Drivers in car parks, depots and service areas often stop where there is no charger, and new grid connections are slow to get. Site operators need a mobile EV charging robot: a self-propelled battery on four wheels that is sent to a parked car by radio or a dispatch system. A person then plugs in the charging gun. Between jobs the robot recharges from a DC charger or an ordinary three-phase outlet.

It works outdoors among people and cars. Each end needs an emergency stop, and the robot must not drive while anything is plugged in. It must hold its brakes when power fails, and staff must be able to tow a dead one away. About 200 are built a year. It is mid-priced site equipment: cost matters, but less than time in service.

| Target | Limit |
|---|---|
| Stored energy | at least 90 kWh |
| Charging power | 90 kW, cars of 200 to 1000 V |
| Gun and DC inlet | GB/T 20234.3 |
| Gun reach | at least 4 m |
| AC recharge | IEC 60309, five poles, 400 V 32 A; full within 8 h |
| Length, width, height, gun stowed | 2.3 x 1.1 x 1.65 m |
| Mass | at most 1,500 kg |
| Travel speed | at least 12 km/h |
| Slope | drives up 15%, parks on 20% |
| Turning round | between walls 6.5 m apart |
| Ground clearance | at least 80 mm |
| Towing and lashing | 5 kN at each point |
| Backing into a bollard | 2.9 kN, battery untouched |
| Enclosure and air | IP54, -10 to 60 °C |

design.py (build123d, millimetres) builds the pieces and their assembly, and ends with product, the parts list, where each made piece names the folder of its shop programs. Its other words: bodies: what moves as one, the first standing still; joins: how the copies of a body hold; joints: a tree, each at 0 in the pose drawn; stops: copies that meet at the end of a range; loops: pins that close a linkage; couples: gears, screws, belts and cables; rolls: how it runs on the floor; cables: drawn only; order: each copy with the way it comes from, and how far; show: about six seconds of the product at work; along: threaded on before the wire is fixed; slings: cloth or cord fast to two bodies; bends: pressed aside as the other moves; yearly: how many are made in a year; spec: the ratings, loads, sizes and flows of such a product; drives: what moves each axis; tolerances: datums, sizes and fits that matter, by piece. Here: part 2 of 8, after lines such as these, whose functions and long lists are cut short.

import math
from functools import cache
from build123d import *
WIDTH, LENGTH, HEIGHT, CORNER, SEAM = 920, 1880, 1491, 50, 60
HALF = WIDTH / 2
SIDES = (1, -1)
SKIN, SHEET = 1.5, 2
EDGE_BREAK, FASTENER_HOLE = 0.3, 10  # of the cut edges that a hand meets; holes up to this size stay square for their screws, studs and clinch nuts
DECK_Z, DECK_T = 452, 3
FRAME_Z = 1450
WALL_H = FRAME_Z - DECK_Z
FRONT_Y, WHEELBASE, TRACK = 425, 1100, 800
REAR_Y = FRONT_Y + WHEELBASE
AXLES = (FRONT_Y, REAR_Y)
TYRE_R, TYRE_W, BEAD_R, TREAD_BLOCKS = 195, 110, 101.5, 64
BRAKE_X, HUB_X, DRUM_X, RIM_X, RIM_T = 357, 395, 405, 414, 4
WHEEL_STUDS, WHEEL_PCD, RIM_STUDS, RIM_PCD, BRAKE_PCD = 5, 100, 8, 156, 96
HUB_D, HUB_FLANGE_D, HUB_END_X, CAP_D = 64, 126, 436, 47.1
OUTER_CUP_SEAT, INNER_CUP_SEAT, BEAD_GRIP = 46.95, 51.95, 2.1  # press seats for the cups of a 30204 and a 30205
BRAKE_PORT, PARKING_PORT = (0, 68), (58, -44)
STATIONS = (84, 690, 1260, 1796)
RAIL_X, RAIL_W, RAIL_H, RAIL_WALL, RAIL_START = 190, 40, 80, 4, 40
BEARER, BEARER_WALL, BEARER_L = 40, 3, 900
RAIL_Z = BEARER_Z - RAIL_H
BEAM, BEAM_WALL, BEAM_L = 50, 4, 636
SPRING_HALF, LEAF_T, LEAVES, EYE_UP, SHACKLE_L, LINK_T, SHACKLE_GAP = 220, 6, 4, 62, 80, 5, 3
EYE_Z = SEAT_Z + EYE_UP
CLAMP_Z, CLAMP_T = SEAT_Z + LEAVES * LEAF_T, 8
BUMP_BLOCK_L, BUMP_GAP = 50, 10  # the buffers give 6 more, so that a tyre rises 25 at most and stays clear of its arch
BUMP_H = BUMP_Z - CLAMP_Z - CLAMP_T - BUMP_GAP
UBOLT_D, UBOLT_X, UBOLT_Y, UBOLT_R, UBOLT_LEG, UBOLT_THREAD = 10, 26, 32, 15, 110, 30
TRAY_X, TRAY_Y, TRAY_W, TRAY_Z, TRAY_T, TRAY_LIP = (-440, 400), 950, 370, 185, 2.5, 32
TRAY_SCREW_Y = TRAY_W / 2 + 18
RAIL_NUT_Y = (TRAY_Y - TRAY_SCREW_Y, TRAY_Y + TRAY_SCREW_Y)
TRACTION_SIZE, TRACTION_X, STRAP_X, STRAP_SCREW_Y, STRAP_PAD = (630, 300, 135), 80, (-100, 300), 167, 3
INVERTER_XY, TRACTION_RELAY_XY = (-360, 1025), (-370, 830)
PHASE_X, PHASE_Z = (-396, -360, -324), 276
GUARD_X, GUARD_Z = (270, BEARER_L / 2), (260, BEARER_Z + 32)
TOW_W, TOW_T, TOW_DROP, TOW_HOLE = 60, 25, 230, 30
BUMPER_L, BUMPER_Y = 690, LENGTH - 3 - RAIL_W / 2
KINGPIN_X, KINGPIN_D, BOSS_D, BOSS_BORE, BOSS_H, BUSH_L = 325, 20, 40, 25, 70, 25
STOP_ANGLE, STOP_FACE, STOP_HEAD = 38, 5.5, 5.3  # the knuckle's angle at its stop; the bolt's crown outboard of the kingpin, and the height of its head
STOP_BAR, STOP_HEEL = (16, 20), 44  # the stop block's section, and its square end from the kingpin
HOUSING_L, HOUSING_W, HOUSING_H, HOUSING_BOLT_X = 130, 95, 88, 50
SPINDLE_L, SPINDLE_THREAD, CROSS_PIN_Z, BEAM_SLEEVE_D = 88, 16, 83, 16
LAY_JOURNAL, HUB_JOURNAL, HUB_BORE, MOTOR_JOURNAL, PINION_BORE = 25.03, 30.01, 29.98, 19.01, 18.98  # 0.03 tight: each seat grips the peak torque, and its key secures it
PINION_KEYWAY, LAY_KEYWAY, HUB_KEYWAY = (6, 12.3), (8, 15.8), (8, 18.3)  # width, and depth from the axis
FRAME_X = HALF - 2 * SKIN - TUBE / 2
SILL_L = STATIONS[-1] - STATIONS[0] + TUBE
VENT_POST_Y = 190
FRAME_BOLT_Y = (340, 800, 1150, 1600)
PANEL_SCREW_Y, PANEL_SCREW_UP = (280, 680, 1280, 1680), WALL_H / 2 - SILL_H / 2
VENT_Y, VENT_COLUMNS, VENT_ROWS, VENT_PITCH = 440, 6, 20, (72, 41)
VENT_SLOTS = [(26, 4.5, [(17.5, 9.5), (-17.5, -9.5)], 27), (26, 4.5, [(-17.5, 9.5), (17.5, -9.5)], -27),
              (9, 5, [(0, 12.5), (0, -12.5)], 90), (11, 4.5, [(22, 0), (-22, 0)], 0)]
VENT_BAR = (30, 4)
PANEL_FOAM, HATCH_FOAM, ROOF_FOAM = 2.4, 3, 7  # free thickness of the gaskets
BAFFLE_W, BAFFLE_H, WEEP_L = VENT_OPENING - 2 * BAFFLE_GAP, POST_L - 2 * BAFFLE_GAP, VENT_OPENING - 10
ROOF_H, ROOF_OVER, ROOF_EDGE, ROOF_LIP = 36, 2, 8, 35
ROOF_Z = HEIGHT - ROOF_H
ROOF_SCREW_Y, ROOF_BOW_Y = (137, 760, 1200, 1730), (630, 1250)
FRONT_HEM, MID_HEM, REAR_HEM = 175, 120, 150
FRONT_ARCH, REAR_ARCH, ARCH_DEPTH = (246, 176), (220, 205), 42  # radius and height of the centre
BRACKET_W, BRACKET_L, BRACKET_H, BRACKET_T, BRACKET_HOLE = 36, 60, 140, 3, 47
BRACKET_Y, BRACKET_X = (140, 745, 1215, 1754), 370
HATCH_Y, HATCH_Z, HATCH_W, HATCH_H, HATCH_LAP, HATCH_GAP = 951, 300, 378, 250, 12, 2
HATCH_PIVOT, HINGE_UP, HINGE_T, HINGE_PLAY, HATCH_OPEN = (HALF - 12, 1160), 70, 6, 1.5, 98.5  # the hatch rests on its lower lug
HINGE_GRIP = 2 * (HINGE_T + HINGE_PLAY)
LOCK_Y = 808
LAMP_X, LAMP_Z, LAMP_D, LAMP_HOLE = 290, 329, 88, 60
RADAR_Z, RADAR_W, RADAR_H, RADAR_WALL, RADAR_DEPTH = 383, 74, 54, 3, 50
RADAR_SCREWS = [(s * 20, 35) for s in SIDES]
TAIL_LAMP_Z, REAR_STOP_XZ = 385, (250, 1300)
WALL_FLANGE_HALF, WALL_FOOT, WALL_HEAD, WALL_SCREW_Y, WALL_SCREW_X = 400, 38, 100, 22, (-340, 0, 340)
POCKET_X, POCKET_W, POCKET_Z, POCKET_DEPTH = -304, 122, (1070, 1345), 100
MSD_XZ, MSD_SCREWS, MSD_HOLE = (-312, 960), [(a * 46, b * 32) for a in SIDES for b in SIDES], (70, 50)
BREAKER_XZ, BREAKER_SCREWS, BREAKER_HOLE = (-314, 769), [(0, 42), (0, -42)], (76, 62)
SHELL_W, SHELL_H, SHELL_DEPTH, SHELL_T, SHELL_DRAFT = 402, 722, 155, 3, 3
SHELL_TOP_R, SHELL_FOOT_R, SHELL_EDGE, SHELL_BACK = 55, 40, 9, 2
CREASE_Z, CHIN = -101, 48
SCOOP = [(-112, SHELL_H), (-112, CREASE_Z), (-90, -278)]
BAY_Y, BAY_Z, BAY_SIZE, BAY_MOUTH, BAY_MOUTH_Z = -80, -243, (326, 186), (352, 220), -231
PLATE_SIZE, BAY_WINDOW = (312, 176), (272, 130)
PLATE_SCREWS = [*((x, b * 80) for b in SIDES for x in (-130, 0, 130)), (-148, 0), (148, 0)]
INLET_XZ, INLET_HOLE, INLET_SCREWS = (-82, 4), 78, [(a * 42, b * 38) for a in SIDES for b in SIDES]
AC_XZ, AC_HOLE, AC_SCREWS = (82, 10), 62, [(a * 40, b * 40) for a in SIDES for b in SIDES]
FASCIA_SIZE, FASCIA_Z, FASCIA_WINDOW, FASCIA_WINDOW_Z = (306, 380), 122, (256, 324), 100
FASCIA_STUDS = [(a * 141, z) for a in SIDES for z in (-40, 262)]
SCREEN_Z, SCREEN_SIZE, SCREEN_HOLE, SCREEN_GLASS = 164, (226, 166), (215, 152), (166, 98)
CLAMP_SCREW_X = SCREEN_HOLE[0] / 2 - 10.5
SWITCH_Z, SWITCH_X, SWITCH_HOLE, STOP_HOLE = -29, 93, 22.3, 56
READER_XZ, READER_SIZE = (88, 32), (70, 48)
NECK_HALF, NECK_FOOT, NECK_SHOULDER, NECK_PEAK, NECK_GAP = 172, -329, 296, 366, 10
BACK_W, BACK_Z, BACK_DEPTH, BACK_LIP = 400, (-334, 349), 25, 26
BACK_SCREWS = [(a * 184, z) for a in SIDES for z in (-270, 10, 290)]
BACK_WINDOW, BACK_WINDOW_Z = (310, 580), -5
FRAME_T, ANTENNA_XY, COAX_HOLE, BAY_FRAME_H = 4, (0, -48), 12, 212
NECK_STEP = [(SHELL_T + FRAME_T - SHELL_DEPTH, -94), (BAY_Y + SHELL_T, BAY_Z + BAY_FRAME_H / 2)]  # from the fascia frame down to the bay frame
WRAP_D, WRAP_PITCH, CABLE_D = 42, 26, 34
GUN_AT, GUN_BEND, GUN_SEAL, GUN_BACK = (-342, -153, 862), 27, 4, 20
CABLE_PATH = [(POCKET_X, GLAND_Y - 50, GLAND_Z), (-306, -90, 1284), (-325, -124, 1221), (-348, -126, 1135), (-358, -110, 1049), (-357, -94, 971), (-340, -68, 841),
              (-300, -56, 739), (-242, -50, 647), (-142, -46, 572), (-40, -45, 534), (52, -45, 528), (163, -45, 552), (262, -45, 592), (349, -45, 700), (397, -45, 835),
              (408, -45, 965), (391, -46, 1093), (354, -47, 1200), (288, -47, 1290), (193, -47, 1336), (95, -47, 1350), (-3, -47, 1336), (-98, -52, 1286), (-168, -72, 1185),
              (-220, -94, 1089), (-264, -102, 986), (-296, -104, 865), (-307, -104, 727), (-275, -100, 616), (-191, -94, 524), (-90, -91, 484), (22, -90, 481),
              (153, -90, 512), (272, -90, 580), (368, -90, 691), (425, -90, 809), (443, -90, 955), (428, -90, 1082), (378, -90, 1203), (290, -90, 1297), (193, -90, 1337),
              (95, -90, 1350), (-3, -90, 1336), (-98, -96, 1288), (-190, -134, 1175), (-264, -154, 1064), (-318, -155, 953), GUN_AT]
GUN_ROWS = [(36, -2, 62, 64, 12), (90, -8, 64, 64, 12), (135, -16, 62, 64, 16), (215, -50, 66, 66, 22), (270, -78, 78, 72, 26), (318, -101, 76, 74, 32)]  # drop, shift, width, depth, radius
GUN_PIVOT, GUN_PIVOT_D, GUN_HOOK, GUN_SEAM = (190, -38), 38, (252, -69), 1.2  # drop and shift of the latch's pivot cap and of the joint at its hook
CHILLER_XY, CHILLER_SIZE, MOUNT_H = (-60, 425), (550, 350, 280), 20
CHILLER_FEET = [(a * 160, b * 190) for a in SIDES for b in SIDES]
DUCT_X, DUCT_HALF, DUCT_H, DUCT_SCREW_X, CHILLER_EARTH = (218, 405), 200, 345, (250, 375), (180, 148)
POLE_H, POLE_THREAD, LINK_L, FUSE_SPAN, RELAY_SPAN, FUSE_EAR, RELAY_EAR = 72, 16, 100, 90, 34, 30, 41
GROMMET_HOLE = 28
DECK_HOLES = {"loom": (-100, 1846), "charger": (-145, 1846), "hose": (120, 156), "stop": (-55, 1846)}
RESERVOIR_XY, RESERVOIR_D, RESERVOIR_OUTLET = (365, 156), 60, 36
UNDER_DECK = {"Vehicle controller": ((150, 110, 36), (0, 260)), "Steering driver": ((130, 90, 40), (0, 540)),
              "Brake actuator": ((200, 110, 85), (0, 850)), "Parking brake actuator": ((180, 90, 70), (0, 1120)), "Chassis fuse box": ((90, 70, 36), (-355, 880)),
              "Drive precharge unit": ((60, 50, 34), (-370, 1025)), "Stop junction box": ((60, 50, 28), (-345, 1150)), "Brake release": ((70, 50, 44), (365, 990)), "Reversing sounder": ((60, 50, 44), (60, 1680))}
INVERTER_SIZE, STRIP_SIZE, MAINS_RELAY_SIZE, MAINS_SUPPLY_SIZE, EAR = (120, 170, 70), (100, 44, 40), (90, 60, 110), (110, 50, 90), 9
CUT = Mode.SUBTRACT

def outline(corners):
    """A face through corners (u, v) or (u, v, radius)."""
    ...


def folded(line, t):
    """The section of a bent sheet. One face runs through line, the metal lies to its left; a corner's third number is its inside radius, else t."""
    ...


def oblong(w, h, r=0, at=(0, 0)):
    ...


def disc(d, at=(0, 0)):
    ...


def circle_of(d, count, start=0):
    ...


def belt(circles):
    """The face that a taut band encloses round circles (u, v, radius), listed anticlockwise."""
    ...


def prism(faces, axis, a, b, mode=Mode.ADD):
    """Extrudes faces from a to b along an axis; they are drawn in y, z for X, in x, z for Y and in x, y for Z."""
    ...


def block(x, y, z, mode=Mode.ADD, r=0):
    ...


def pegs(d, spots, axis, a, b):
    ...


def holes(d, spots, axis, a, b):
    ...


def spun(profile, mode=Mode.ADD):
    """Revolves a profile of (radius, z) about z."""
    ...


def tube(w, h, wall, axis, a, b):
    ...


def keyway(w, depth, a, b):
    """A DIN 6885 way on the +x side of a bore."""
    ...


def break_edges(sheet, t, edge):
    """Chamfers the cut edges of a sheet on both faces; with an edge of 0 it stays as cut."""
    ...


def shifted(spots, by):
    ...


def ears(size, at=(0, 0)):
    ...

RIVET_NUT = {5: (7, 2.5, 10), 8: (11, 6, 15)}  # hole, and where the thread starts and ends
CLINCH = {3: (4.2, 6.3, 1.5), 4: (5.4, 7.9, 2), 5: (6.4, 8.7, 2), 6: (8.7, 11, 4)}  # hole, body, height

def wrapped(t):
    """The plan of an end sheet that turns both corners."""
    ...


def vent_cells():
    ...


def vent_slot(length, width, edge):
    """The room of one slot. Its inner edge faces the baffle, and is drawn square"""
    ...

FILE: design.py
def make_side_panel(edge=EDGE_BREAK):
    """Lies along x with its outside on z = 0 and its flanges toward -z; one piece serves both sides."""
    ends = (SEAM + 0.5, LENGTH - SEAM - 0.5)
    slot = lambda length, width, at, angle: vent_slot(length, width, edge).moved(Pos(*at) * Rot(0, 0, angle))
    slots = [slot(length, width, at, angle) for cell in vent_cells() for length, width, spots, angle in VENT_SLOTS for at in shifted(spots, cell)]
    slots += [slot(*VENT_BAR, at, 90) for at in sorted({(x + s * VENT_PITCH[0] / 2, y) for x, y in vent_cells() for s in SIDES})]
    with BuildPart() as panel:
        prism(folded([(ends[1], -20), (ends[1], 0), (ends[0], 0), (ends[0], -20)], SKIN), "Y", 0.5 - WALL_H / 2, WALL_H / 2 - 0.5)
        holes(9, [(y, s * PANEL_SCREW_UP) for y in PANEL_SCREW_Y for s in SIDES], "Z", -SKIN, 0)
        break_edges(panel, SKIN, edge)
        add(slots, mode=CUT)
    return panel.part


def make_panel_gasket():
    """It seals the vent off from the bays, and is left out under it, where the rain runs off."""
    back = -SKIN - PANEL_FOAM
    with BuildPart() as gasket:
        prism(oblong(SILL_L - 8, WALL_H - 16, 4, (LENGTH / 2, 0)), "Z", back, -SKIN)
        prism(oblong(SILL_L - 64, WALL_H - 44, 4, (LENGTH / 2, 0)), "Z", back, -SKIN, CUT)
        prism([oblong(24, WALL_H - 16, at=(y, 0)) for y in (VENT_POST_Y, STATIONS[1])], "Z", back, -SKIN)
        block((VENT_Y - WEEP_L / 2, VENT_Y + WEEP_L / 2), (-WALL_H, 0), (back, 0), CUT)
        holes(18, [(y, s * PANEL_SCREW_UP) for y in PANEL_SCREW_Y for s in SIDES], "Z", back, 0)
    return gasket.part


def make_roof():
    r, edge = CORNER + ROOF_OVER, ROOF_EDGE - SKIN
    w, l = HALF + ROOF_OVER, LENGTH / 2 + ROOF_OVER
    with BuildPart() as roof:
        for axis, across, along in (("Y", w, l), ("X", l, w)):
            line = [(across - ROOF_LIP, 0), (across, 0, 2), (across, ROOF_H, edge), (-across, ROOF_H, edge), (-across, 0, 2), (ROOF_LIP - across, 0)]
            prism(folded(line, SKIN), axis, r - along, along - r)
        holes(CLINCH[5][0], [(s * FRAME_X, y - LENGTH / 2) for s in SIDES for y in ROOF_SCREW_Y], "Z", 0, SKIN)
    return roof.part


def make_roof_corner():
    r = CORNER + ROOF_OVER
    with BuildPart() as corner:
        revolve(folded([(r, 0), (r, ROOF_H, ROOF_EDGE - SKIN), (0, ROOF_H)], SKIN).moved(Plane.XZ.location), Axis.Z, 90)
    return corner.part


def make_roof_corner_lip():
    r = CORNER + ROOF_OVER
    with BuildPart() as lip:
        revolve(oblong(ROOF_LIP - SKIN, SKIN, at=(r - (ROOF_LIP + SKIN) / 2, SKIN / 2)).moved(Plane.XZ.location), Axis.Z, 90)
    return lip.part


def make_roof_bow():
    with BuildPart() as bow:
        prism(folded([(-40, -SKIN), (-20, -SKIN), (-20, -24), (20, -24), (20, -SKIN), (40, -SKIN)], SKIN), "X", -420, 420)
    return bow.part


def make_roof_gasket():
    top = ROOF_Z - FRAME_Z
    foot = top - ROOF_FOAM
    with BuildPart() as gasket:
        prism(oblong(WIDTH - 6, LENGTH - 6, CORNER - 3), "Z", foot, top)
        prism(oblong(WIDTH - 64, LENGTH - 64, 20), "Z", foot, top, CUT)
        prism([oblong(WIDTH, 2 * WALL_HEAD, at=(0, s * LENGTH / 2)) for s in SIDES], "Z", foot, foot + SKIN, CUT)
        holes(10, [(s * FRAME_X, y - LENGTH / 2) for s in SIDES for y in ROOF_SCREW_Y], "Z", foot, top)
    return gasket.part


# ---------------------------------------------------------------- skirts and hatch

def end_skirt(hem, lamp_z):
    prism(wrapped(SHEET), "Z", hem - DECK_Z, 0)
    holes(LAMP_HOLE + 0.5, [(s * LAMP_X, lamp_z - DECK_Z) for s in SIDES], "Y", 0, SHEET)
    prism(oblong(RADAR_W, RADAR_H, RADAR_WALL, (0, RADAR_Z - DECK_Z)), "Y", 0, SHEET, CUT)


def make_front_skirt(edge=EDGE_BREAK):
    with BuildPart() as skirt:
        end_skirt(FRONT_HEM, LAMP_Z)
        break_edges(skirt, SHEET, edge)
    return skirt.part


def make_rear_skirt(edge=EDGE_BREAK):
    with BuildPart() as skirt:
        end_skirt(REAR_HEM, TAIL_LAMP_Z)
        break_edges(skirt, SHEET, edge)
    return skirt.part


def side_skirt():
    ends = (SEAM + 0.5, LENGTH - SEAM - 0.5)
    hem = [(ends[0], FRONT_HEM), (FRONT_Y, FRONT_HEM), (FRONT_Y, MID_HEM), (REAR_Y, MID_HEM), (REAR_Y, REAR_HEM), (ends[1], REAR_HEM)]
    prism(outline([*hem, (ends[1], DECK_Z), (ends[0], DECK_Z)]), "Z", 0, SHEET)
    for y, (r, z) in zip(AXLES, (FRONT_ARCH, REAR_ARCH)):
        prism(outline([(y - r, 0), (y + r, 0), (y + r, z + r, r), (y - r, z + r, r)]), "Z", 0, SHEET, CUT)


def make_left_skirt(edge=EDGE_BREAK):
    with BuildPart() as skirt:
        side_skirt()
        break_edges(skirt, SHEET, edge)
    return skirt.part


def make_right_skirt(edge=EDGE_BREAK):
    with BuildPart() as skirt:
        side_skirt()
        prism(oblong(HATCH_W - 2 * HATCH_LAP, HATCH_H - 2 * HATCH_LAP, 5, (HATCH_Y, HATCH_Z)), "Z", 0, SHEET, CUT)
        break_edges(skirt, SHEET, edge)
    return skirt.part


def arch_flange(arch, hems):
    """The strip behind a wheel arch, about its centre; hems: where it ends ahead and behind."""
    (r, z), inner = arch, arch[0] + SHEET
    prism(disc(2 * inner), "Z", 0, ARCH_DEPTH)
    holes(2 * r, [(0, 0)], "Z", 0, ARCH_DEPTH)
    block((-inner, inner), (-inner, 0), (0, ARCH_DEPTH), CUT)
    for s, hem in zip((-1, 1), hems):
        block(sorted((s * r, s * inner)), (hem - z, 0), (0, ARCH_DEPTH))


def make_front_arch(edge=EDGE_BREAK):
    with BuildPart() as arch:
        arch_flange(FRONT_ARCH, (FRONT_HEM, MID_HEM))
        break_edges(arch, SHEET, edge)
    return arch.part


def make_rear_arch(edge=EDGE_BREAK):
    with BuildPart() as arch:
        arch_flange(REAR_ARCH, (MID_HEM, REAR_HEM))
        break_edges(arch, SHEET, edge)
    return arch.part


def make_skirt_bracket():
    """A gusset that stands on edge against the skirt, with a flange under the deck."""
    with BuildPart() as bracket:
        prism(folded([(BRACKET_W / 2, -BRACKET_H), (BRACKET_W / 2, 0), (-BRACKET_W / 2, 0)], BRACKET_T), "Y", 0, BRACKET_L)
        prism(outline([(BRACKET_L, -20), (12, -BRACKET_H), (BRACKET_L, -BRACKET_H)]), "X", 0, BRACKET_W, CUT)
        holes(8, [(0, BRACKET_HOLE)], "Z", -BRACKET_T, 0)
    return bracket.part


def make_radar_tube():
    with BuildPart() as pocket:
        tube(RADAR_W + 2 * RADAR_WALL, RADAR_H + 2 * RADAR_WALL, RADAR_WALL, "Y", 0, RADAR_DEPTH)
        holes(4.5, RADAR_SCREWS, "Z", -RADAR_H, 0)
    return pocket.part


def make_radar():
    with BuildPart() as radar:
        prism(oblong(RADAR_W - 1.5, RADAR_H - 1, 4, (0, -0.5)), "Y", 20, RADAR_DEPTH)
        pegs(14, [(0, 0)], "Y", RADAR_DEPTH, RADAR_DEPTH + 8)
        holes(4, RADAR_SCREWS, "Z", -RADAR_H / 2, 10 - RADAR_H / 2)
    return radar.part


def make_lamp_body():
    with BuildPart() as lamp:
        spun([(0, -42), (24, -42), (LAMP_HOLE / 2, -30), (LAMP_HOLE / 2, 0), (LAMP_D / 2, 0), (LAMP_D / 2, 4), (27, 4), (27, 9), (21, 9), (21, 2), (0, 2)])
    return lamp.part


def make_lamp_ring():
    with BuildPart() as ring:
        spun([(27, 4), (LAMP_D / 2, 4), (LAMP_D / 2, 10, 5), (27, 10, 2)])
    return ring.part


def make_lamp_lens():
    with BuildPart() as lens:
        spun([(0, 2), (21, 2), (21, 5), (12, 12, 20), (0, 12)])
    return lens.part


def make_hatch(edge=EDGE_BREAK):
    with BuildPart() as hatch:
        with BuildSketch():
            RectangleRounded(HATCH_W, HATCH_H, 4)
            with Locations((LOCK_Y - HATCH_Y, 0)):
                Circle(19.3 / 2, mode=CUT)
        extrude(amount=SHEET)
        break_edges(hatch, SHEET, edge)
    return hatch.part


def make_hatch_gasket():
    with BuildPart() as gasket:
        prism(oblong(HATCH_W - 2, HATCH_H - 2, 4), "Z", HATCH_GAP - HATCH_FOAM, HATCH_GAP)
        prism(oblong(HATCH_W - 20, HATCH_H - 20, 4), "Z", HATCH_GAP - HATCH_FOAM, HATCH_GAP, CUT)
    return gasket.part


def make_hinge_arm():
    """A swan neck about its pin: it swings out round the edge of the opening, and runs on as a rib behind the hatch."""
    inner, outer, rib, door = 38, 48, 280, HALF + HATCH_GAP - HATCH_PIVOT[0]
    with BuildPart() as arm:
        with BuildSketch():
            Circle(outer)
            Circle(inner, mode=CUT)
            add(outline([(door, -60), (60, -60), (60, 60), (-60, 60), (-60, 0), (door, 0)]), mode=CUT)
            add(oblong(outer, 10, at=(1 - outer / 2, 0)))
            add(oblong(10, rib, at=(door - 5, -inner - rib / 2)))
            Circle(8)
            Circle(6.3 / 2, mode=CUT)
        extrude(amount=HINGE_T)
    return arm.part


def make_hinge_lug():
    foot = HALF - SHEET - HATCH_PIVOT[0]
    with BuildPart() as lug:
        prism(outline([(foot, -14), (foot, 22), (-9, 9, 7), (-9, -9, 7)]), "Z", -HINGE_T, 0)
        Hole(6.3 / 2)
    return lug.part


def make_hinge_pin():
    with BuildPart() as pin:
        spun([(0, 2), (5, 2), (5, 0), (3, 0), (3, -HINGE_GRIP), (2.5, -HINGE_GRIP), (2.5, -HINGE_GRIP - 0.75), (3, -HINGE_GRIP - 0.75), (3, -18), (0, -18)])
    return pin.part


def make_lock_body():
    with BuildPart() as lock:
        spun([(6, -12), (9.5, -12), (9.5, 0), (14, 0), (13, 2), (6, 2)])
    return lock.part


def make_lock_barrel():
    with BuildPart() as barrel:
        spun([(0, -13), (8, -13), (8, -12.05), (5.95, -12.05), (5.95, 1.5), (0, 1.5)])
        block((-4, 4), (-4, 4), (-16, -13))
        block((-1, 1), (-4, 4), (-3, 2), CUT)
        holes(4, [(0, 0)], "Z", -16, -7)
    return barrel.part


def make_lock_cam():
    with BuildPart() as cam:
        prism(folded([(-43, -9), (-26, -9), (-20, -16), (9, -16)], 3), "Y", -9, 9)
        block((-4.05, 4.05), (-4.05, 4.05), (-16, -13), CUT)
        for s in SIDES:  # ramps that draw the hatch onto its gasket
            prism(outline([(s * 3, -6), (s * 9, -6), (s * 9, -7.5)][::-s]), "X", -43, -26, CUT)
        prism(outline([(-43, -7.5), (-38, -6), (-43, -6)]), "Y", -9, 9, CUT)
    return cam.part


# ---------------------------------------------------------------- console

def shell_body(inset):
    """The console's skin, or with the wall's thickness the room inside it. Its face is at -y."""
    front, flare = inset - SHELL_DEPTH, math.tan(math.radians(SHELL_DRAFT))
    fall = SHELL_H / 2 + CREASE_Z
    slope = math.atan2(CHIN, fall)

    def plan(y):
        grow = (y + SHELL_DEPTH) * flare - inset
        w, h = SHELL_W / 2 + grow, SHELL_H / 2 + grow
        return outline([(w, h, SHELL_TOP_R + grow), (-w, h, SHELL_TOP_R + grow), (-w, -h, SHELL_FOOT_R + grow), (w, -h, SHELL_FOOT_R + grow)]).moved(Plane.XZ.offset(-y).location)

    def bay(y):
        f = (y - BAY_Y) / (-SHELL_DEPTH - BAY_Y)
        w, h, z = (a + (b - a) * f for a, b in zip((*BAY_SIZE, BAY_Z), (*BAY_MOUTH, BAY_MOUTH_Z)))
        return oblong(w + 2 * inset, h + 2 * inset, 12 + inset, (0, z)).moved(Plane.XZ.offset(-y).location)

    with BuildPart() as skin:
        loft([plan(front), plan(10)], ruled=True)
        crease = CREASE_Z + inset * math.tan(slope / 2)
        prism(outline([(front, crease), (front + 2 * CHIN, crease - 2 * fall), (front - 10, crease - 2 * fall), (front - 10, crease)]), "X", -SHELL_W, SHELL_W, CUT)
        faces = [f for f in skin.faces().filter_by(GeomType.PLANE) if f.normal_at().Y < -0.9]
        fillet([e for f in faces for e in f.edges() if abs(e.center().Z - crease) > 0.01], SHELL_EDGE - inset)
        loft([bay(BAY_Y + inset), bay(-SHELL_DEPTH - 10)], ruled=True, mode=CUT)
        chin = next(f for f in skin.faces().filter_by(GeomType.PLANE) if f.inner_wires())
        fillet(chin.inner_wires()[0].edges(), 8 - inset)
        fillet(skin.edges().filter_by_position(Axis.Y, BAY_Y + inset - 0.01, BAY_Y + inset + 0.01).filter_by_position(Axis.X, -BAY_SIZE[0] / 2 - 4, BAY_SIZE[0] / 2 + 4), 3 + inset)
    return skin.part


def make_console_shell():
    with BuildPart() as shell:
        add(shell_body(0))
        add(shell_body(SHELL_T), mode=CUT)
        scoop, beside_bay = outline([*SCOOP, (0, SCOOP[-1][1]), (0, SHELL_H)]), BAY_MOUTH[0] / 2 + 2 * SHELL_T
        for s in SIDES:
            prism(scoop, "X", s * beside_bay, s * SHELL_W, CUT)
        block((-SHELL_W, SHELL_W), (SCOOP[0][0], 0), (0, SHELL_H), CUT)
        block((-SHELL_W, SHELL_W), (-SHELL_BACK, 20), (-SHELL_H, SHELL_H), CUT)
        prism(oblong(*FASCIA_WINDOW, 12, (0, FASCIA_WINDOW_Z)), "Y", -SHELL_DEPTH, SHELL_T - SHELL_DEPTH, CUT)
        holes(6, FASCIA_STUDS, "Y", -SHELL_DEPTH, SHELL_T - SHELL_DEPTH)
        prism(oblong(*BAY_WINDOW, 12, (0, BAY_Z)), "Y", BAY_Y, BAY_Y + SHELL_T, CUT)
        holes(6, shifted(PLATE_SCREWS, (0, BAY_Z)), "Y", BAY_Y, BAY_Y + SHELL_T)
        holes(12.5, [ANTENNA_XY], "Z", -SHELL_H / 2 - 10, -SHELL_H / 2 + 10)
    return shell.part


def make_console_neck():
    upper, lower = SHELL_T + FRAME_T - SHELL_DEPTH, BAY_Y + SHELL_T + FRAME_T
    half = [(NECK_HALF, NECK_FOOT, 20), (NECK_HALF, NECK_SHOULDER, 45)]
    with BuildPart() as neck:
        prism(folded([(NECK_GAP, NECK_FOOT), *half, (0, NECK_PEAK, 300), *((-x, z, r) for x, z, r in half[::-1]), (-NECK_GAP, NECK_FOOT)], SHEET), "Y", upper, -BACK_DEPTH)
        prism(outline([*NECK_STEP, (lower, NECK_STEP[1][1]), (lower, -SHELL_H), (upper, -SHELL_H)]), "X", -SHELL_W, SHELL_W, CUT)
    return neck.part


def make_neck_step():
    """Closes the neck between its two frames."""
    w = NECK_HALF - SHEET - 0.2
    with BuildPart() as plate:
        block((-w, w), (0.2, math.dist(*NECK_STEP)), (0, SHEET))
    return plate.part


def make_neck_floor():
    """Closes the seam in the neck's foot."""
    with BuildPart() as plate:
        block((-3 * NECK_GAP, 3 * NECK_GAP), (BAY_Y + SHELL_T + FRAME_T + 0.2, -BACK_DEPTH - 0.2), (0, SHEET))
        holes(COAX_HOLE, [ANTENNA_XY], "Z", 0, SHEET)
    return plate.part


def make_console_back(edge=EDGE_BREAK):
    w, (low, high) = BACK_W / 2, BACK_Z
    with BuildPart() as back:
        prism(folded([(BACK_LIP - w, 0), (-w, 0), (-w, -BACK_DEPTH), (w, -BACK_DEPTH), (w, 0), (w - BACK_LIP, 0)], SKIN), "Z", low + SKIN, high - SKIN)
        prism(oblong(*BACK_WINDOW, 15, (0, BACK_WINDOW_Z)), "Y", -BACK_DEPTH, SKIN - BACK_DEPTH, CUT)
        holes(CLINCH[5][0], BACK_SCREWS, "Y", -SKIN, 0)
        break_edges(back, SKIN, edge)
    return back.part


def make_back_cap(edge=EDGE_BREAK):
    """Closes the console's back above and below, seal-welded and ground flush."""
    with BuildPart() as cap:
        block((-BACK_W / 2, BACK_W / 2), (-BACK_DEPTH, 0), (0, SKIN), r=2 * SKIN)
        break_edges(cap, SKIN, edge)
    return cap.part


def make_fascia_frame():
    w = NECK_HALF + 4
    with BuildPart() as frame:
        prism(outline([(w, -96), (w, NECK_SHOULDER + 2, 45), (0, NECK_PEAK + 4, 300), (-w, NECK_SHOULDER + 2, 45), (-w, -96)]), "Z", 0, FRAME_T)
        prism(oblong(*FASCIA_WINDOW, 12, (0, FASCIA_WINDOW_Z)), "Z", 0, FRAME_T, CUT)
        with Locations(*FASCIA_STUDS):
            Hole(5 / 2)
    return frame.part


def make_bay_frame():
    with BuildPart() as frame:
        with BuildSketch():
            RectangleRounded(2 * NECK_HALF + 8, BAY_FRAME_H, 4)
            RectangleRounded(*BAY_WINDOW, 12, mode=CUT)
        extrude(amount=FRAME_T)
        with Locations(*PLATE_SCREWS):
            Hole(4 / 2)
    return frame.part


def make_fascia(edge=EDGE_BREAK):
    with BuildPart() as fascia:
        with BuildSketch():
            with Locations((0, FASCIA_Z)):
                RectangleRounded(*FASCIA_SIZE, 12)
            with Locations((0, SCREEN_Z)):
                RectangleRounded(*SCREEN_HOLE, 2, mode=CUT)
            with Locations(READER_XZ):
                RectangleRounded(READER_SIZE[0] + 1, READER_SIZE[1] + 1, 8, mode=CUT)
        extrude(amount=SKIN)
        with Locations(*((s * SWITCH_X, SWITCH_Z) for s in SIDES)):
            Hole(SWITCH_HOLE / 2)
        with Locations((0, SWITCH_Z)):
            Hole((STOP_HOLE + 0.5) / 2)
        with Locations(*FASCIA_STUDS):
            Hole(4 / 2)
        break_edges(fascia, SKIN, edge)
    return fascia.part


def make_connector_plate(edge=EDGE_BREAK):
    with BuildPart() as plate:
        with BuildSketch():
            RectangleRounded(*PLATE_SIZE, 8)
        extrude(amount=SHEET)
        for at, hole, screws in ((INLET_XZ, INLET_HOLE, INLET_SCREWS), (AC_XZ, AC_HOLE, AC_SCREWS)):
            holes(hole, [at], "Z", 0, SHEET)
            holes(CLINCH[5][0], shifted(screws, at), "Z", 0, SHEET)
        with Locations(*PLATE_SCREWS):
            Hole(4.5 / 2)
        break_edges(plate, SHEET, edge)
    return plate.part


def make_screen():
    with BuildPart() as screen:
        prism(oblong(*SCREEN_SIZE, 12), "Z", 0, 9)
        chamfer(screen.edges().group_by(Axis.Z)[-1], 3)
        prism(oblong(SCREEN_SIZE[0] - 26, SCREEN_SIZE[1] - 34, 4), "Z", 7.5, 9, CUT)
        prism(oblong(*SCREEN_GLASS), "Z", 5, 9, CUT)
        prism(oblong(SCREEN_HOLE[0] - 1, SCREEN_HOLE[1] - 1, 3), "Z", -34, 0)
        block((-20, 20), (-60, -45), (-42, -34))
        holes(4, [(s * CLAMP_SCREW_X, 0) for s in SIDES], "Z", -34, -26)
    return screen.part


def make_screen_glass():
    with BuildPart() as glass:
        prism(oblong(*SCREEN_GLASS), "Z", 5, 6.5)
    return glass.part


def make_screen_clamp():
    with BuildPart() as clamp:
        prism(folded([(-18, -36), (4, -36), (4, -SKIN)], 2), "Y", -20, 20)
        block((2, 10), (-20, 20), (-SKIN - 2, -SKIN))
        holes(4.5, [(-10, 0)], "Z", -36, -34)
    return clamp.part


def make_card_reader():
    with BuildPart() as reader:
        prism(oblong(*READER_SIZE, 7.5), "Z", 0, SKIN)
        prism(oblong(READER_SIZE[0] + 8, READER_SIZE[1] + 12, 4), "Z", -12, 0)
    return reader.part


def switch_body():
    pegs(22, [(0, 0)], "Z", -16, 0)
    prism(oblong(15, 15, 2), "Z", -44, -16)


def make_power_switch():
    with BuildPart() as switch:
        switch_body()
        spun([(0, 0), (25, 0), (25, 4), (22, 6), (0, 6)])
    return switch.part


def make_power_knob():
    with BuildPart() as knob:
        spun([(0, 6), (21, 6), (20, 18, 3), (14, 20), (13, 36, 2), (7, 36), (7, 30), (0, 30)])
    return knob.part


def make_stop_cup():
    r = STOP_HOLE / 2
    with BuildPart() as cup:
        spun([(0, -26), (r, -26), (r, 0), (r + 4, 0), (r + 3, 2), (r - 2, 2), (r - 4, -22), (0, -22)])
        prism(oblong(30, 30, 3), "Z", -58, -26)
    return cup.part


def make_stop_button():
    with BuildPart() as button:
        spun([(0, -22), (11, -22), (11, -6), (21, -6), (21, 6, 4), (10, 8, 20), (0, 8)])
    return button.part

def make_key_switch():
    with BuildPart() as switch:
        switch_body()
        spun([(0, 0), (16, 0), (16, 8), (13, 9), (13, 17), (10, 19), (0, 19)])
        block((-1, 1), (-4, 4), (2, 19), CUT)
    return switch.part


def make_switch_key():
    """The key in the lock, with its ring and the spare key that hangs from it."""
    with BuildPart() as key:
        block((-1, 1), (-4, 4), (2, 21))
        prism(oblong(20, 17, 6, (0, 28)), "X", -2, 2)
        pegs(18, [(0, -14)], "Z", 31, 32.5)
        holes(14.5, [(0, -14)], "Z", 31, 32.5)
        prism(oblong(21, 22, 8, (0, -32)), "Z", 30, 34)
        block((-4, 4), (-68, -42), (31, 33))
    return key.part


def make_antenna():
    with BuildPart() as antenna:
        spun([(0, -12), (6, -12), (6, 0), (31, 0), (29, 18, 6), (0, 18)])
    return antenna.part


def make_dc_inlet():
    """GB/T 20234.3, with its cap on."""
    with BuildPart() as inlet:
        prism(oblong(106, 98, 10), "Z", 0, 6)
        spun([(0, -48), (30, -48), (INLET_HOLE / 2 - 1, -30), (INLET_HOLE / 2 - 1, 0), (41, 0), (41, 24), (45, 24), (45, 38, 4), (30, 38), (29, 35), (17, 35), (16, 39), (0, 39)])
        add([Solid.make_box(26, 4, 5, Plane((17, -2, 35))).rotate(Axis.Z, a) for a in range(0, 360, 60)])
        block((38, 52), (-14, 14), (6, 34), r=3)
        block((-52, -40), (-9, 9), (18, 36), r=3)
        holes(5.5, INLET_SCREWS, "Z", 0, 6)
    return inlet.part


def make_ac_connector():
    """IEC 60309, five poles, 32 A, with its bayonet cap on."""
    with BuildPart() as connector:
        prism(oblong(96, 96, 8), "Z", 0, 8)
        spun([(0, -30), (AC_HOLE / 2 - 1, -30), (AC_HOLE / 2 - 1, 0), (37, 0), (37, 44), (42, 48), (42, 62), (49, 62), (51, 66), (51, 92, 4), (42, 102), (35, 102), (35, 100), (0, 100)])
        add([Solid.make_box(8, 7, 28, Plane((48, -3.5, 64))).rotate(Axis.Z, a) for a in range(0, 360, 30)])
        add([Solid.make_box(20, 6, 12, Plane((39, -3, 88))).rotate(Axis.Z, a) for a in range(60, 360, 90)])
        block((-16, 16), (34, 56), (30, 62), r=3)
        holes(5.5, AC_SCREWS, "Z", 0, 8)
    return connector.part


def make_ac_cap():
    with BuildPart() as cap:
        spun([(0, 100), (35, 100), (35, 104, 2), (0, 104)])
    return cap.part


def make_disconnect_base():
    with BuildPart() as base:
        prism(oblong(110, 84, 8), "Z", 0, 8)
        prism(oblong(78, 70, 8), "Z", 8, 48)
        prism(oblong(MSD_HOLE[0] - 2, MSD_HOLE[1] - 2, 5), "Z", -30, 0)
        pegs(22, [(-18, 0), (18, 0)], "Z", -50, -30)
        holes(5.5, MSD_SCREWS, "Z", 0, 8)
    return base.part


def make_disconnect_lever():
    with BuildPart() as lever:
        prism(oblong(86, 44, 6, (0, -4)), "Z", 24, 58)
        pegs(10, [(4, 42)], "X", -44.5, 44.5)
        prism(oblong(78, 70, 8), "Z", 8, 48, CUT)
        prism(oblong(50, 18, 4, (0, 2)), "Z", 48, 58, CUT)
    return lever.part


def make_breaker_frame():
    with BuildPart() as frame:
        prism(oblong(92, 98, 8), "Z", 0, 8)
        prism(oblong(88, 74, 6), "Z", 8, 14)
        prism(oblong(72, 46), "Z", 0, 14, CUT)
        holes(4.5, BREAKER_SCREWS, "Z", 0, 8)
    return frame.part


def make_breaker_flap():
    with BuildPart() as flap:
        prism(oblong(84, 70, 6), "Z", 14, 29)
        prism(oblong(80, 66, 4), "Z", 14, 27, CUT)
    return flap.part


def make_breaker():
    with BuildPart() as breaker:
        prism(oblong(72, 46), "Z", -4, 15)
        prism(oblong(72, 58), "Z", -55, -4)
        block((-33, 33), (-7, 5), (15, 24))
    return breaker.part


def make_gland():
    """A round body with six spanner notches, and the collar that squeezes its seal."""
    with BuildPart() as gland:
        spun([(0, -16), (25, -16), (25, 0), (40, 0), (40, 22, 3), (30, 22), (30, 30), (33, 30), (33, 50, 4), (0, 50)])
        holes(12, circle_of(82, 6), "Z", 8, 22)
        Hole(CABLE_D / 2)
    return gland.part


def make_gun_cable():
    """Wound twice round the console's neck; the wrap's turns are drawn as rings."""
    path = Edge.make_spline([Vector(p) - Vector(CABLE_PATH[0]) for p in CABLE_PATH], [Vector(0, -1, 0), Vector(0, 0, -1)], scale=False)
    turns, across = round(path.length / WRAP_PITCH), Vector(1, 0, 0)
    rings = [Wire.make_circle(CABLE_D / 2, Plane((0, y, 0), across, (0, -1, 0))) for y in (POCKET_DEPTH + 60, 0)]
    for k in range(turns):
        for part, d in ((0.2, WRAP_D), (0.8, WRAP_D), (1, WRAP_D - 6 if k < turns - 1 else CABLE_D)):
            way = path.tangent_at((k + part) / turns)
            across = (across - way * across.dot(way)).normalized()
            rings.append(Wire.make_circle(d / 2, Plane(path.position_at((k + part) / turns), across, way)))
    rings.append(rings[-1].moved(Pos(0, 0, -GUN_ROWS[0][0])))
    with BuildPart() as cable:
        add(Solid.make_loft(rings, ruled=True))
    return cable.part


def gun_place(drop, shift):
    return Pos(shift, 0, -drop) * Rot(0, GUN_BEND * min(max((drop - 100) / 185, 0), 1), 0)


def gun_ridge(rows, width, height, play=0):
    """A bar along the gun's back."""
    ends = (-1, *[0] * (len(rows) - 2), 1)
    return Solid.make_loft([oblong(width + play, height + play, 4).outer_wire().moved(gun_place(drop + s * play, shift) * Pos(GUN_BACK, 4 - depth / 2, 0)) for (drop, shift, _, depth, _), s in zip(rows, ends)])


def make_gun_body():
    with BuildPart() as gun:
        loft([oblong(w, depth, r).moved(gun_place(drop, shift)) for drop, shift, w, depth, r in GUN_ROWS])
        add(gun_ridge(GUN_ROWS[:3], 34, 30, -0.4))
        add(Solid.make_cylinder(GUN_PIVOT_D / 2, 17, Plane.XZ.offset(20)).moved(gun_place(*GUN_PIVOT) * Pos(GUN_BACK - 12, 0, 0)))
        drop, shift, w, depth, r = GUN_ROWS[2]
        seam = Face(oblong(2 * w, 2 * depth).outer_wire(), [oblong(w - 3, depth - 3, r).outer_wire()])
        add(Solid.extrude(seam, (0, 0, -GUN_SEAM)).moved(gun_place(drop, shift) * Pos(0, 0, -2)), mode=CUT)
        add(gun_ridge(GUN_ROWS[2:], 28, 24, 0.6), mode=CUT)
    return gun.part


def make_gun_latch():
    with BuildPart() as latch:
        add(gun_ridge(GUN_ROWS[2:], 28, 24))
        for place in (gun_place(*GUN_ROWS[2][:2]) * Pos(0, 0, -8), gun_place(*GUN_HOOK)):
            add(Solid.extrude(oblong(80, 20, at=(GUN_BACK, -49)), (0, 0, -GUN_SEAM)).moved(place), mode=CUT)
    return latch.part


def make_gun_tail():
    with BuildPart() as tail:
        spun([(CABLE_D / 2, 0), (25, 0), (25, -8), (33, -9, 3), (33, -GUN_ROWS[0][0]), (CABLE_D / 2, -GUN_ROWS[0][0])])
    return tail.part


def make_gun_nose():
    """The nine contacts of GB/T 20234.3."""
    with BuildPart() as nose:
        spun([(0, 0), (35, 0), (35, 4), (32.5, 4), (32.5, 36, 3), (0, 36)])
        holes(22, [(0, 16), (0, -16)], "Z", 8, 36)
        holes(13, [(-21, 0)], "Z", 8, 36)
        holes(7, [(-19, 17), (-19, -17), (17, 13), (17, -13), (25, 0), (13, 0)], "Z", 8, 36)
    return nose.part


# ---------------------------------------------------------------- chassis

def make_chassis_rail():
    with BuildPart() as rail:
        tube(RAIL_W, RAIL_H, RAIL_WALL, "Y", RAIL_START, LENGTH - RAIL_START)
        holes(24, [(y + SPRING_HALF, EYE_Z + SHACKLE_L - RAIL_Z - RAIL_H / 2) for y in AXLES], "X", -RAIL_W, RAIL_W)
        holes(RIVET_NUT[8][0], [(0, y) for y in RAIL_NUT_Y], "Z", -RAIL_H, 0)
    return rail.part


def make_bearer():
    with BuildPart() as bearer:
        tube(BEARER, BEARER, BEARER_WALL, "X", -BEARER_L / 2, BEARER_L / 2)
    return bearer.part


def make_bumper_beam():
    """It stands 17 behind the pack plugs, and meets a bollard first."""
    with BuildPart() as beam:
        tube(RAIL_W, RAIL_H, RAIL_WALL, "X", -BUMPER_L / 2, BUMPER_L / 2)
    return beam.part


def make_tow_eye():
    """To tow, winch and lash by, 5 kN each; lapped on a rail's side."""
    r = TOW_W / 2
    with BuildPart() as eye:
        prism(outline([(r, TOW_DROP), (-r, TOW_DROP), (-r, -r, r), (r, -r, r)]), "Z", -TOW_T / 2, TOW_T / 2)
        Hole(TOW_HOLE / 2)
    return eye.part


def make_splash_guard():
    """It stands in a tyre's track, between the wheel and the battery tray."""
    with BuildPart() as guard:
        block((0, GUARD_X[1] - GUARD_X[0]), GUARD_Z, (0, SHEET), r=6)
    return guard.part


def both_ends(spots):
    return [*spots, *((-x, LENGTH - y) for x, y in spots)]


SKIRT_SCREWS = [*((s * (HALF - SHEET - BRACKET_HOLE), y) for s in SIDES for y in BRACKET_Y), *both_ends([(s * BRACKET_X, SHEET + BRACKET_HOLE) for s in SIDES])]
WALL_SCREWS = both_ends([(x, WALL_SCREW_Y) for x in WALL_SCREW_X])
FRAME_BOLTS = [(s * FRAME_X, y) for s in SIDES for y in FRAME_BOLT_Y]
DECK_UNIT_SCREWS = [spot for size, at in UNDER_DECK.values() for spot in ears(size, at)]
RESERVOIR_SCREWS = shifted([(0, s * (RESERVOIR_D / 2 + EAR)) for s in SIDES], RESERVOIR_XY)
DUCT_SCREWS = [(x, VENT_Y + s * (DUCT_HALF + 15)) for x in DUCT_SCREW_X for s in SIDES]
DECK_TOP_SCREWS = [*shifted(CHILLER_FEET, CHILLER_XY), *RESERVOIR_SCREWS, *DUCT_SCREWS]


def make_deck():
    with BuildPart() as deck:
        with BuildSketch():
            with Locations((0, LENGTH / 2)):
                RectangleRounded(WIDTH - 6, LENGTH - 6, CORNER - 3)
        extrude(amount=DECK_T)
        holes(13.5, FRAME_BOLTS, "Z", 0, DECK_T)
        holes(5.5, WALL_SCREWS, "Z", 0, DECK_T)
        holes(CLINCH[6][0], [*SKIRT_SCREWS, *DECK_UNIT_SCREWS, *DECK_TOP_SCREWS], "Z", 0, DECK_T)
        prism([oblong(8, WEEP_L, 2, (s * (HALF - 3), VENT_Y)) for s in SIDES], "Z", 0, DECK_T, CUT)  # the vents drain here, into the wheel arches
        holes(GROMMET_HOLE, DECK_HOLES.values(), "Z", 0, DECK_T)
    return deck.part


def make_spring_hanger():
    top = RAIL_Z + 40 - EYE_Z
    with BuildPart() as hanger:
        prism(belt([(0, 0, 20), (40, top - 8, 8), (-40, top - 8, 8)]), "Z", 0, LINK_T)
        Hole(12.5 / 2)
    return hanger.part


def make_shackle():
    with BuildPart() as shackle:
        with BuildSketch():
            SlotCenterToCenter(SHACKLE_L, 36, rotation=90)
        extrude(amount=LINK_T)
        with GridLocations(0, SHACKLE_L, 1, 2):
            Hole(12.5 / 2)
    return shackle.part


def make_shackle_bush():
    """The bolt clamps the shackles to its inner sleeve, clear of the rail; the rubber takes the swing."""
    with BuildPart() as bush:
        pegs(24, [(0, 0)], "Z", 0, RAIL_W)
        pegs(18, [(0, 0)], "Z", -SHACKLE_GAP, RAIL_W + SHACKLE_GAP)
        Hole(12.2 / 2)
    return bush.part


def make_leaf_spring():
    with BuildPart() as spring:
        rise = EYE_UP - 18 - (LEAVES - 1) * LEAF_T
        for k in range(LEAVES):
            end = SPRING_HALF - 40 * (LEAVES - 1 - k)
            z, tip = k * LEAF_T, k * LEAF_T + rise * (end - 70) / (SPRING_HALF - 70)
            lower = [(-end, tip), (-70, z, 200), (70, z, 200), (end, tip)]
            prism(outline([*lower, *((c[0], c[1] + LEAF_T + (k < LEAVES - 1), *c[2:]) for c in lower[::-1])]), "X", k / 10 - RAIL_W / 2, RAIL_W / 2 - k / 10)
        eyes = [(s * SPRING_HALF, EYE_UP) for s in SIDES]
        pegs(37, eyes, "X", 1 - RAIL_W / 2, RAIL_W / 2 - 1)
        for eye, proud in zip(eyes, (SHACKLE_GAP, 0)):
            pegs(20, [eye], "X", -RAIL_W / 2 - proud, RAIL_W / 2 + proud)
        holes(12.2, eyes, "X", -RAIL_W, RAIL_W)
        pegs(12, [(0, 0)], "Z", -BEAM_WALL, LEAVES * LEAF_T + 6)
    return spring.part


def make_spring_plate():
    with BuildPart() as plate:
        with BuildSketch():
            RectangleRounded(2 * UBOLT_X + 30, 2 * UBOLT_Y + 30, 10)
        extrude(amount=CLAMP_T)
        Hole(13 / 2)
        with GridLocations(2 * UBOLT_X, 2 * UBOLT_Y, 2, 2):
            Hole(11 / 2)
    return plate.part


def make_u_bolt():
    with BuildPart() as bolt:
        with BuildLine(Plane.YZ) as path:
            FilletPolyline((-UBOLT_Y, UBOLT_LEG), (-UBOLT_Y, 0), (UBOLT_Y, 0), (UBOLT_Y, UBOLT_LEG), radius=UBOLT_R)
        with BuildSketch(Plane((0, -UBOLT_Y, UBOLT_LEG))):
            Circle(UBOLT_D / 2)
        sweep(path=path.line)
    return bolt.part


def make_bump_block():
    with BuildPart() as riser:
        tube(BEARER, BEARER, BEARER_WALL, "Y", -BUMP_BLOCK_L / 2, BUMP_BLOCK_L / 2)
        holes(RIVET_NUT[8][0], [(0, 0)], "Z", -BEARER, 0)
    return riser.part


def make_bump_stop():
    with BuildPart() as stop:
        spun([(0, -18), (4, -18), (4, 0), (16, 0), (16, 10), (14, BUMP_H, 4), (0, BUMP_H)])
    return stop.part


STRAP_SCREWS = [(x, TRAY_Y + s * STRAP_SCREW_Y) for x in STRAP_X for s in SIDES]
TRAY_FLOOR_SCREWS = [*ears(INVERTER_SIZE, INVERTER_XY), *shifted([(s * RELAY_EAR, 0) for s in SIDES], TRACTION_RELAY_XY)]


def make_battery_tray(edge=EDGE_BREAK):
    w, h = TRAY_W / 2, RAIL_Z - TRAY_Z
    with BuildPart() as tray:
        prism(folded([(-w - TRAY_LIP, h - TRAY_T), (-w, h - TRAY_T), (-w, 0), (w, 0), (w, h - TRAY_T), (w + TRAY_LIP, h - TRAY_T)], TRAY_T), "X", *TRAY_X)
        holes(9, [(a * RAIL_X, b * TRAY_SCREW_Y) for a in SIDES for b in SIDES], "Z", h - TRAY_T, h)
        prism(oblong(24, 30, 4, (SHEET + BRACKET_HOLE - HALF, BRACKET_Y[1] - TRAY_Y - 5)), "Z", h - TRAY_T, h, CUT)  # lets a socket through to a skirt screw
        holes(CLINCH[6][0], shifted(TRAY_FLOOR_SCREWS, (0, -TRAY_Y)), "Z", 0, TRAY_T)
        holes(7, shifted(STRAP_SCREWS, (0, -TRAY_Y)), "Z", 0, TRAY_T)
        holes(GROMMET_HOLE, [(x, PHASE_Z - TRAY_Z) for x in PHASE_X], "Y", w - TRAY_T, w)
        break_edges(tray, TRAY_T, edge)
    return tray.part


def make_battery_strap():
    w, h = TRACTION_SIZE[1] / 2 + 0.5, TRACTION_SIZE[2] + STRAP_PAD
    with BuildPart() as strap:
        prism(folded([(-w - 27, 0), (-w, 0), (-w, h), (w, h), (w, 0), (w + 27, 0)], SHEET), "X", -20, 20)
        holes(CLINCH[6][0], [(0, s * STRAP_SCREW_Y) for s in SIDES], "Z", 0, SHEET)
    return strap.part


def make_strap_pad():
    """A rubber strip 3 thick, as the strap squeezes it."""
    with BuildPart() as pad:
        prism(oblong(40, 280), "Z", 0, STRAP_PAD)
    return pad.part


def make_terminal_boot():
    """Slid along its cable and pulled over lug and screw; z = 0 on the pole."""
    with BuildPart() as boot:
        spun([(0, -8), (14, -8), (14, 19, 4), (0, 19)])
        pegs(19, [(0, 8)], "X", 0, 52)
        block((0, 24), (-12, 12), (-2, 6))
        spun([(0, -8), (10.7, -8), (10.7, 0), (12.2, 0), (12.2, 17, 3), (0, 17)], CUT)
        holes(15.2, [(0, 8)], "X", 0, 42.5)
        holes(10.6, [(0, 8)], "X", 0, 52)
        block((0, 21.2), (-10.2, 10.2), (-0.2, 3.2), CUT)
        holes(6.6, [(0, 0)], "Z", 0, 19)
    return boot.part


def make_traction_battery():
    l, w, h = TRACTION_SIZE
    with BuildPart() as battery:
        prism(oblong(w, h, 6, (0, h / 2)), "X", -l / 2, l / 2)
        pegs(22, [(-110, 84), (100, 100)], "X", -l / 2 - 10, -l / 2)
        prism(oblong(110, 26, 8, (0, 80)), "X", l / 2 - 20, l / 2, CUT)
        pegs(20, [(-230, 50)], "Z", h, h + 5)
        prism([oblong(8, w - 20, 3, (x - TRACTION_X + s * 24.1, 0)) for x in STRAP_X for s in SIDES], "Z", h, h + STRAP_PAD + SHEET)
    return battery.part


# ---------------------------------------------------------------- wheels and brakes; z runs outward along the axle

def make_tyre():
    r, w = TYRE_R, TYRE_W / 2
    half = [(BEAD_R - BEAD_GRIP, 26), (BEAD_R - BEAD_GRIP, 38), (114, 38), (118, 47), (150, w + 2, 70), (175, 49), (176, 50.5), (r - 8, 42, 10), (r - 2.5, 26), (r - 8, 26), (r - 8, 21), (r - 1.5, 21), (r, 10), (r - 6, 10), (r - 6, 6), (r, 6)]
    inside = [(r - 18, -38, 22), (125, -38, 30), (112, -26)]
    with BuildPart() as tyre:
        spun([*((c[0], -c[1], *c[2:]) for c in half), *half[::-1], *((c[0], -c[1], *c[2:]) for c in inside[::-1]), *inside])
        notch = outline([(r + 2, 29), (r - 8, 29), (r - 13, 42), (r - 17, 56), (r + 2, 56)])
        sipes = [Solid.extrude(notch.moved(Plane.XZ.offset(-2).location), (0, -4, 0)).rotate(Axis.X, flip) for flip in (0, 180)]
        add([sipe.rotate(Axis.Z, 360 * (k + n / 2) / TREAD_BLOCKS) for n, sipe in enumerate(sipes) for k in range(TREAD_BLOCKS)], mode=CUT)
    return tyre.part


def rim_half(s, depth):
    """A dished half of the split rim, from the face where the halves meet."""
    line = [(HUB_D / 2 + 0.2, 0), (BEAD_R - 4, 0, 7), (BEAD_R, depth - 14, 10), (BEAD_R, depth, 1), (113, depth), (115, depth + 8), (111.5, depth + 9),
            (110, depth + RIM_T), (BEAD_R - RIM_T, depth + RIM_T, 5), (BEAD_R - RIM_T, depth - 14, 6), (BEAD_R - 7.5, RIM_T, 3), (HUB_D / 2 + 0.2, RIM_T)]
    spun([(c[0], s * c[1], *c[2:]) for c in line])
    holes(13, circle_of(WHEEL_PCD, WHEEL_STUDS), "Z", -RIM_T, RIM_T)


def make_inner_rim_half():
    with BuildPart() as half:
        rim_half(-1, RIM_X - TRACK / 2 + 38)
        pegs(8, circle_of(RIM_PCD, RIM_STUDS, 10), "Z", 0, 12.5)
    return half.part


def make_outer_rim_half():
    with BuildPart() as half:
        rim_half(1, TRACK / 2 + 38 - RIM_X)
        holes(9, circle_of(RIM_PCD, RIM_STUDS, 10), "Z", 0, RIM_T)
    return half.part


def make_wheel_stud():
    with BuildPart() as stud:
        spun([(0, -4), (9.5, -4), (9.5, 0), (6.5, 0), (6.5, 10), (6, 10), (6, 36), (0, 36)])
    return stud.part


def make_brake_drum():
    with BuildPart() as drum:
        spun([(HUB_D / 2 + 0.1, 0), (80, 0, 2), (80, -42), (87, -42), (86, 5, 5), (HUB_D / 2 + 0.1, 5)])
        holes(13, circle_of(WHEEL_PCD, WHEEL_STUDS), "Z", 0, 5)
    return drum.part


def make_brake():
    """Back plate, two shoes, wheel cylinder and anchor."""
    with BuildPart() as brake:
        spun([(28, 0), (88, 0), (88, 4.5), (82, 4.5), (82, 3), (28, 3)])
        spun([(62, 21), (73, 21), (73, 9), (79.5, 9), (79.5, 44), (73, 44), (73, 24), (62, 24)])
        block((-16, 16), (-90, 90), (8, 45), CUT)
        pegs(22, [(62, 17)], "X", -30, 30)
        block((-12, 12), (52, 72), (3, 12))
        block((-22, 22), (-72, -58), (3, 27))
        pegs(12, [BRAKE_PORT, (-PARKING_PORT[0], PARKING_PORT[1]), PARKING_PORT], "Z", -8, 0)
        holes(9, circle_of(BRAKE_PCD, 4, 45), "Z", 0, 3)
    return brake.part


def hub_outside():
    r, end = HUB_D / 2, HUB_END_X - HUB_X
    return [(r, -22), (r, 0), (HUB_FLANGE_D / 2 - 1, 0), (HUB_FLANGE_D / 2, 1), (HUB_FLANGE_D / 2, 9), (HUB_FLANGE_D / 2 - 1, 10), (r, 10), (r, end - 1), (r - 1, end), (OUTER_CUP_SEAT / 2 + 0.5, end), (OUTER_CUP_SEAT / 2, end - 0.5)]


def make_front_hub():
    outer, inner = OUTER_CUP_SEAT / 2, INNER_CUP_SEAT / 2
    with BuildPart() as hub:
        spun([(HUB_D / 2 - 1, -23), *hub_outside(), (outer, 17), (21, 17), (21, 2), (inner, 2), (inner, -22.5), (inner + 0.5, -23)])
        holes(13, circle_of(WHEEL_PCD, WHEEL_STUDS), "Z", 0, 10)
    return hub.part


def make_rear_hub():
    nose = BRAKE_X - HUB_X
    with BuildPart() as hub:
        spun([(19.5, nose), (20, nose + 0.5), (20, nose + 2), (25, nose + 5), (25, -27), (HUB_D / 2 - 1, -23), *hub_outside(), (OUTER_CUP_SEAT / 2, 20), (HUB_BORE / 2, 20), (HUB_BORE / 2, nose + 0.5), (15.5, nose)])
        keyway(*HUB_KEYWAY, nose, 20)
        holes(13, circle_of(WHEEL_PCD, WHEEL_STUDS), "Z", 0, 10)
    return hub.part


def make_hub_cap():
    r = CAP_D / 2
    with BuildPart() as cap:
        spun([(r - 1, -7), (r, -7), (r, 0), (r + 2, 0), (r + 2, 2), (r, 2), (r, 11, 4), (0, 11), (0, 10), (r - 1, 10, 3)])
    return cap.part


# ---------------------------------------------------------------- front axle and steering

def make_front_beam():
    with BuildPart() as beam:
        tube(BEAM, BEAM, BEAM_WALL, "X", -BEAM_L / 2, BEAM_L / 2)
        holes(BOSS_D, [(s * KINGPIN_X, 0) for s in SIDES], "Z", -BEAM, BEAM)
        holes(12.5, [(s * RAIL_X, 0) for s in SIDES], "Z", 0, BEAM)
        holes(BEAM_SLEEVE_D + 0.2, [(s * HOUSING_BOLT_X, 0) for s in SIDES], "Y", -BEAM, BEAM)
    return beam.part


def make_beam_sleeve():
    """Keeps the bolts of the rack housing from crushing the beam."""
    with BuildPart() as spacer:
        with BuildSketch():
            Circle(BEAM_SLEEVE_D / 2)
            Circle(11 / 2, mode=CUT)
        extrude(amount=BEAM)
    return spacer.part


def make_stop_block():
    """About the kingpin, on the beam's rear face; its mitre lies square to the stop bolt at full lock."""
    a, foot = math.radians(STOP_ANGLE), BEAM / 2
    mitre = [((STOP_FACE - y * math.sin(a)) / math.cos(a), y) for y in (foot, foot + STOP_BAR[0])]
    with BuildPart() as stop:
        prism(outline([*mitre, *((-STOP_HEEL, y) for _, y in mitre[::-1])]), "Z", -STOP_BAR[1] / 2, STOP_BAR[1] / 2)
    return stop.part


def sleeve(bore, outside, length, edge=0.5):
    """The profile of a turned sleeve with its edges broken."""
    a, b = bore / 2, outside / 2
    return [(a + edge, 0), (b - edge, 0), (b, edge), (b, length - edge), (b - edge, length), (a + edge, length), (a, length - edge), (a, edge)]


def make_kingpin_boss():
    with BuildPart() as boss:
        spun(sleeve(BOSS_BORE, BOSS_D, BOSS_H))
    return boss.part


def make_kingpin_bush():
    with BuildPart() as bush:
        spun(sleeve(KINGPIN_D, 25.04, BUSH_L))
    return bush.part
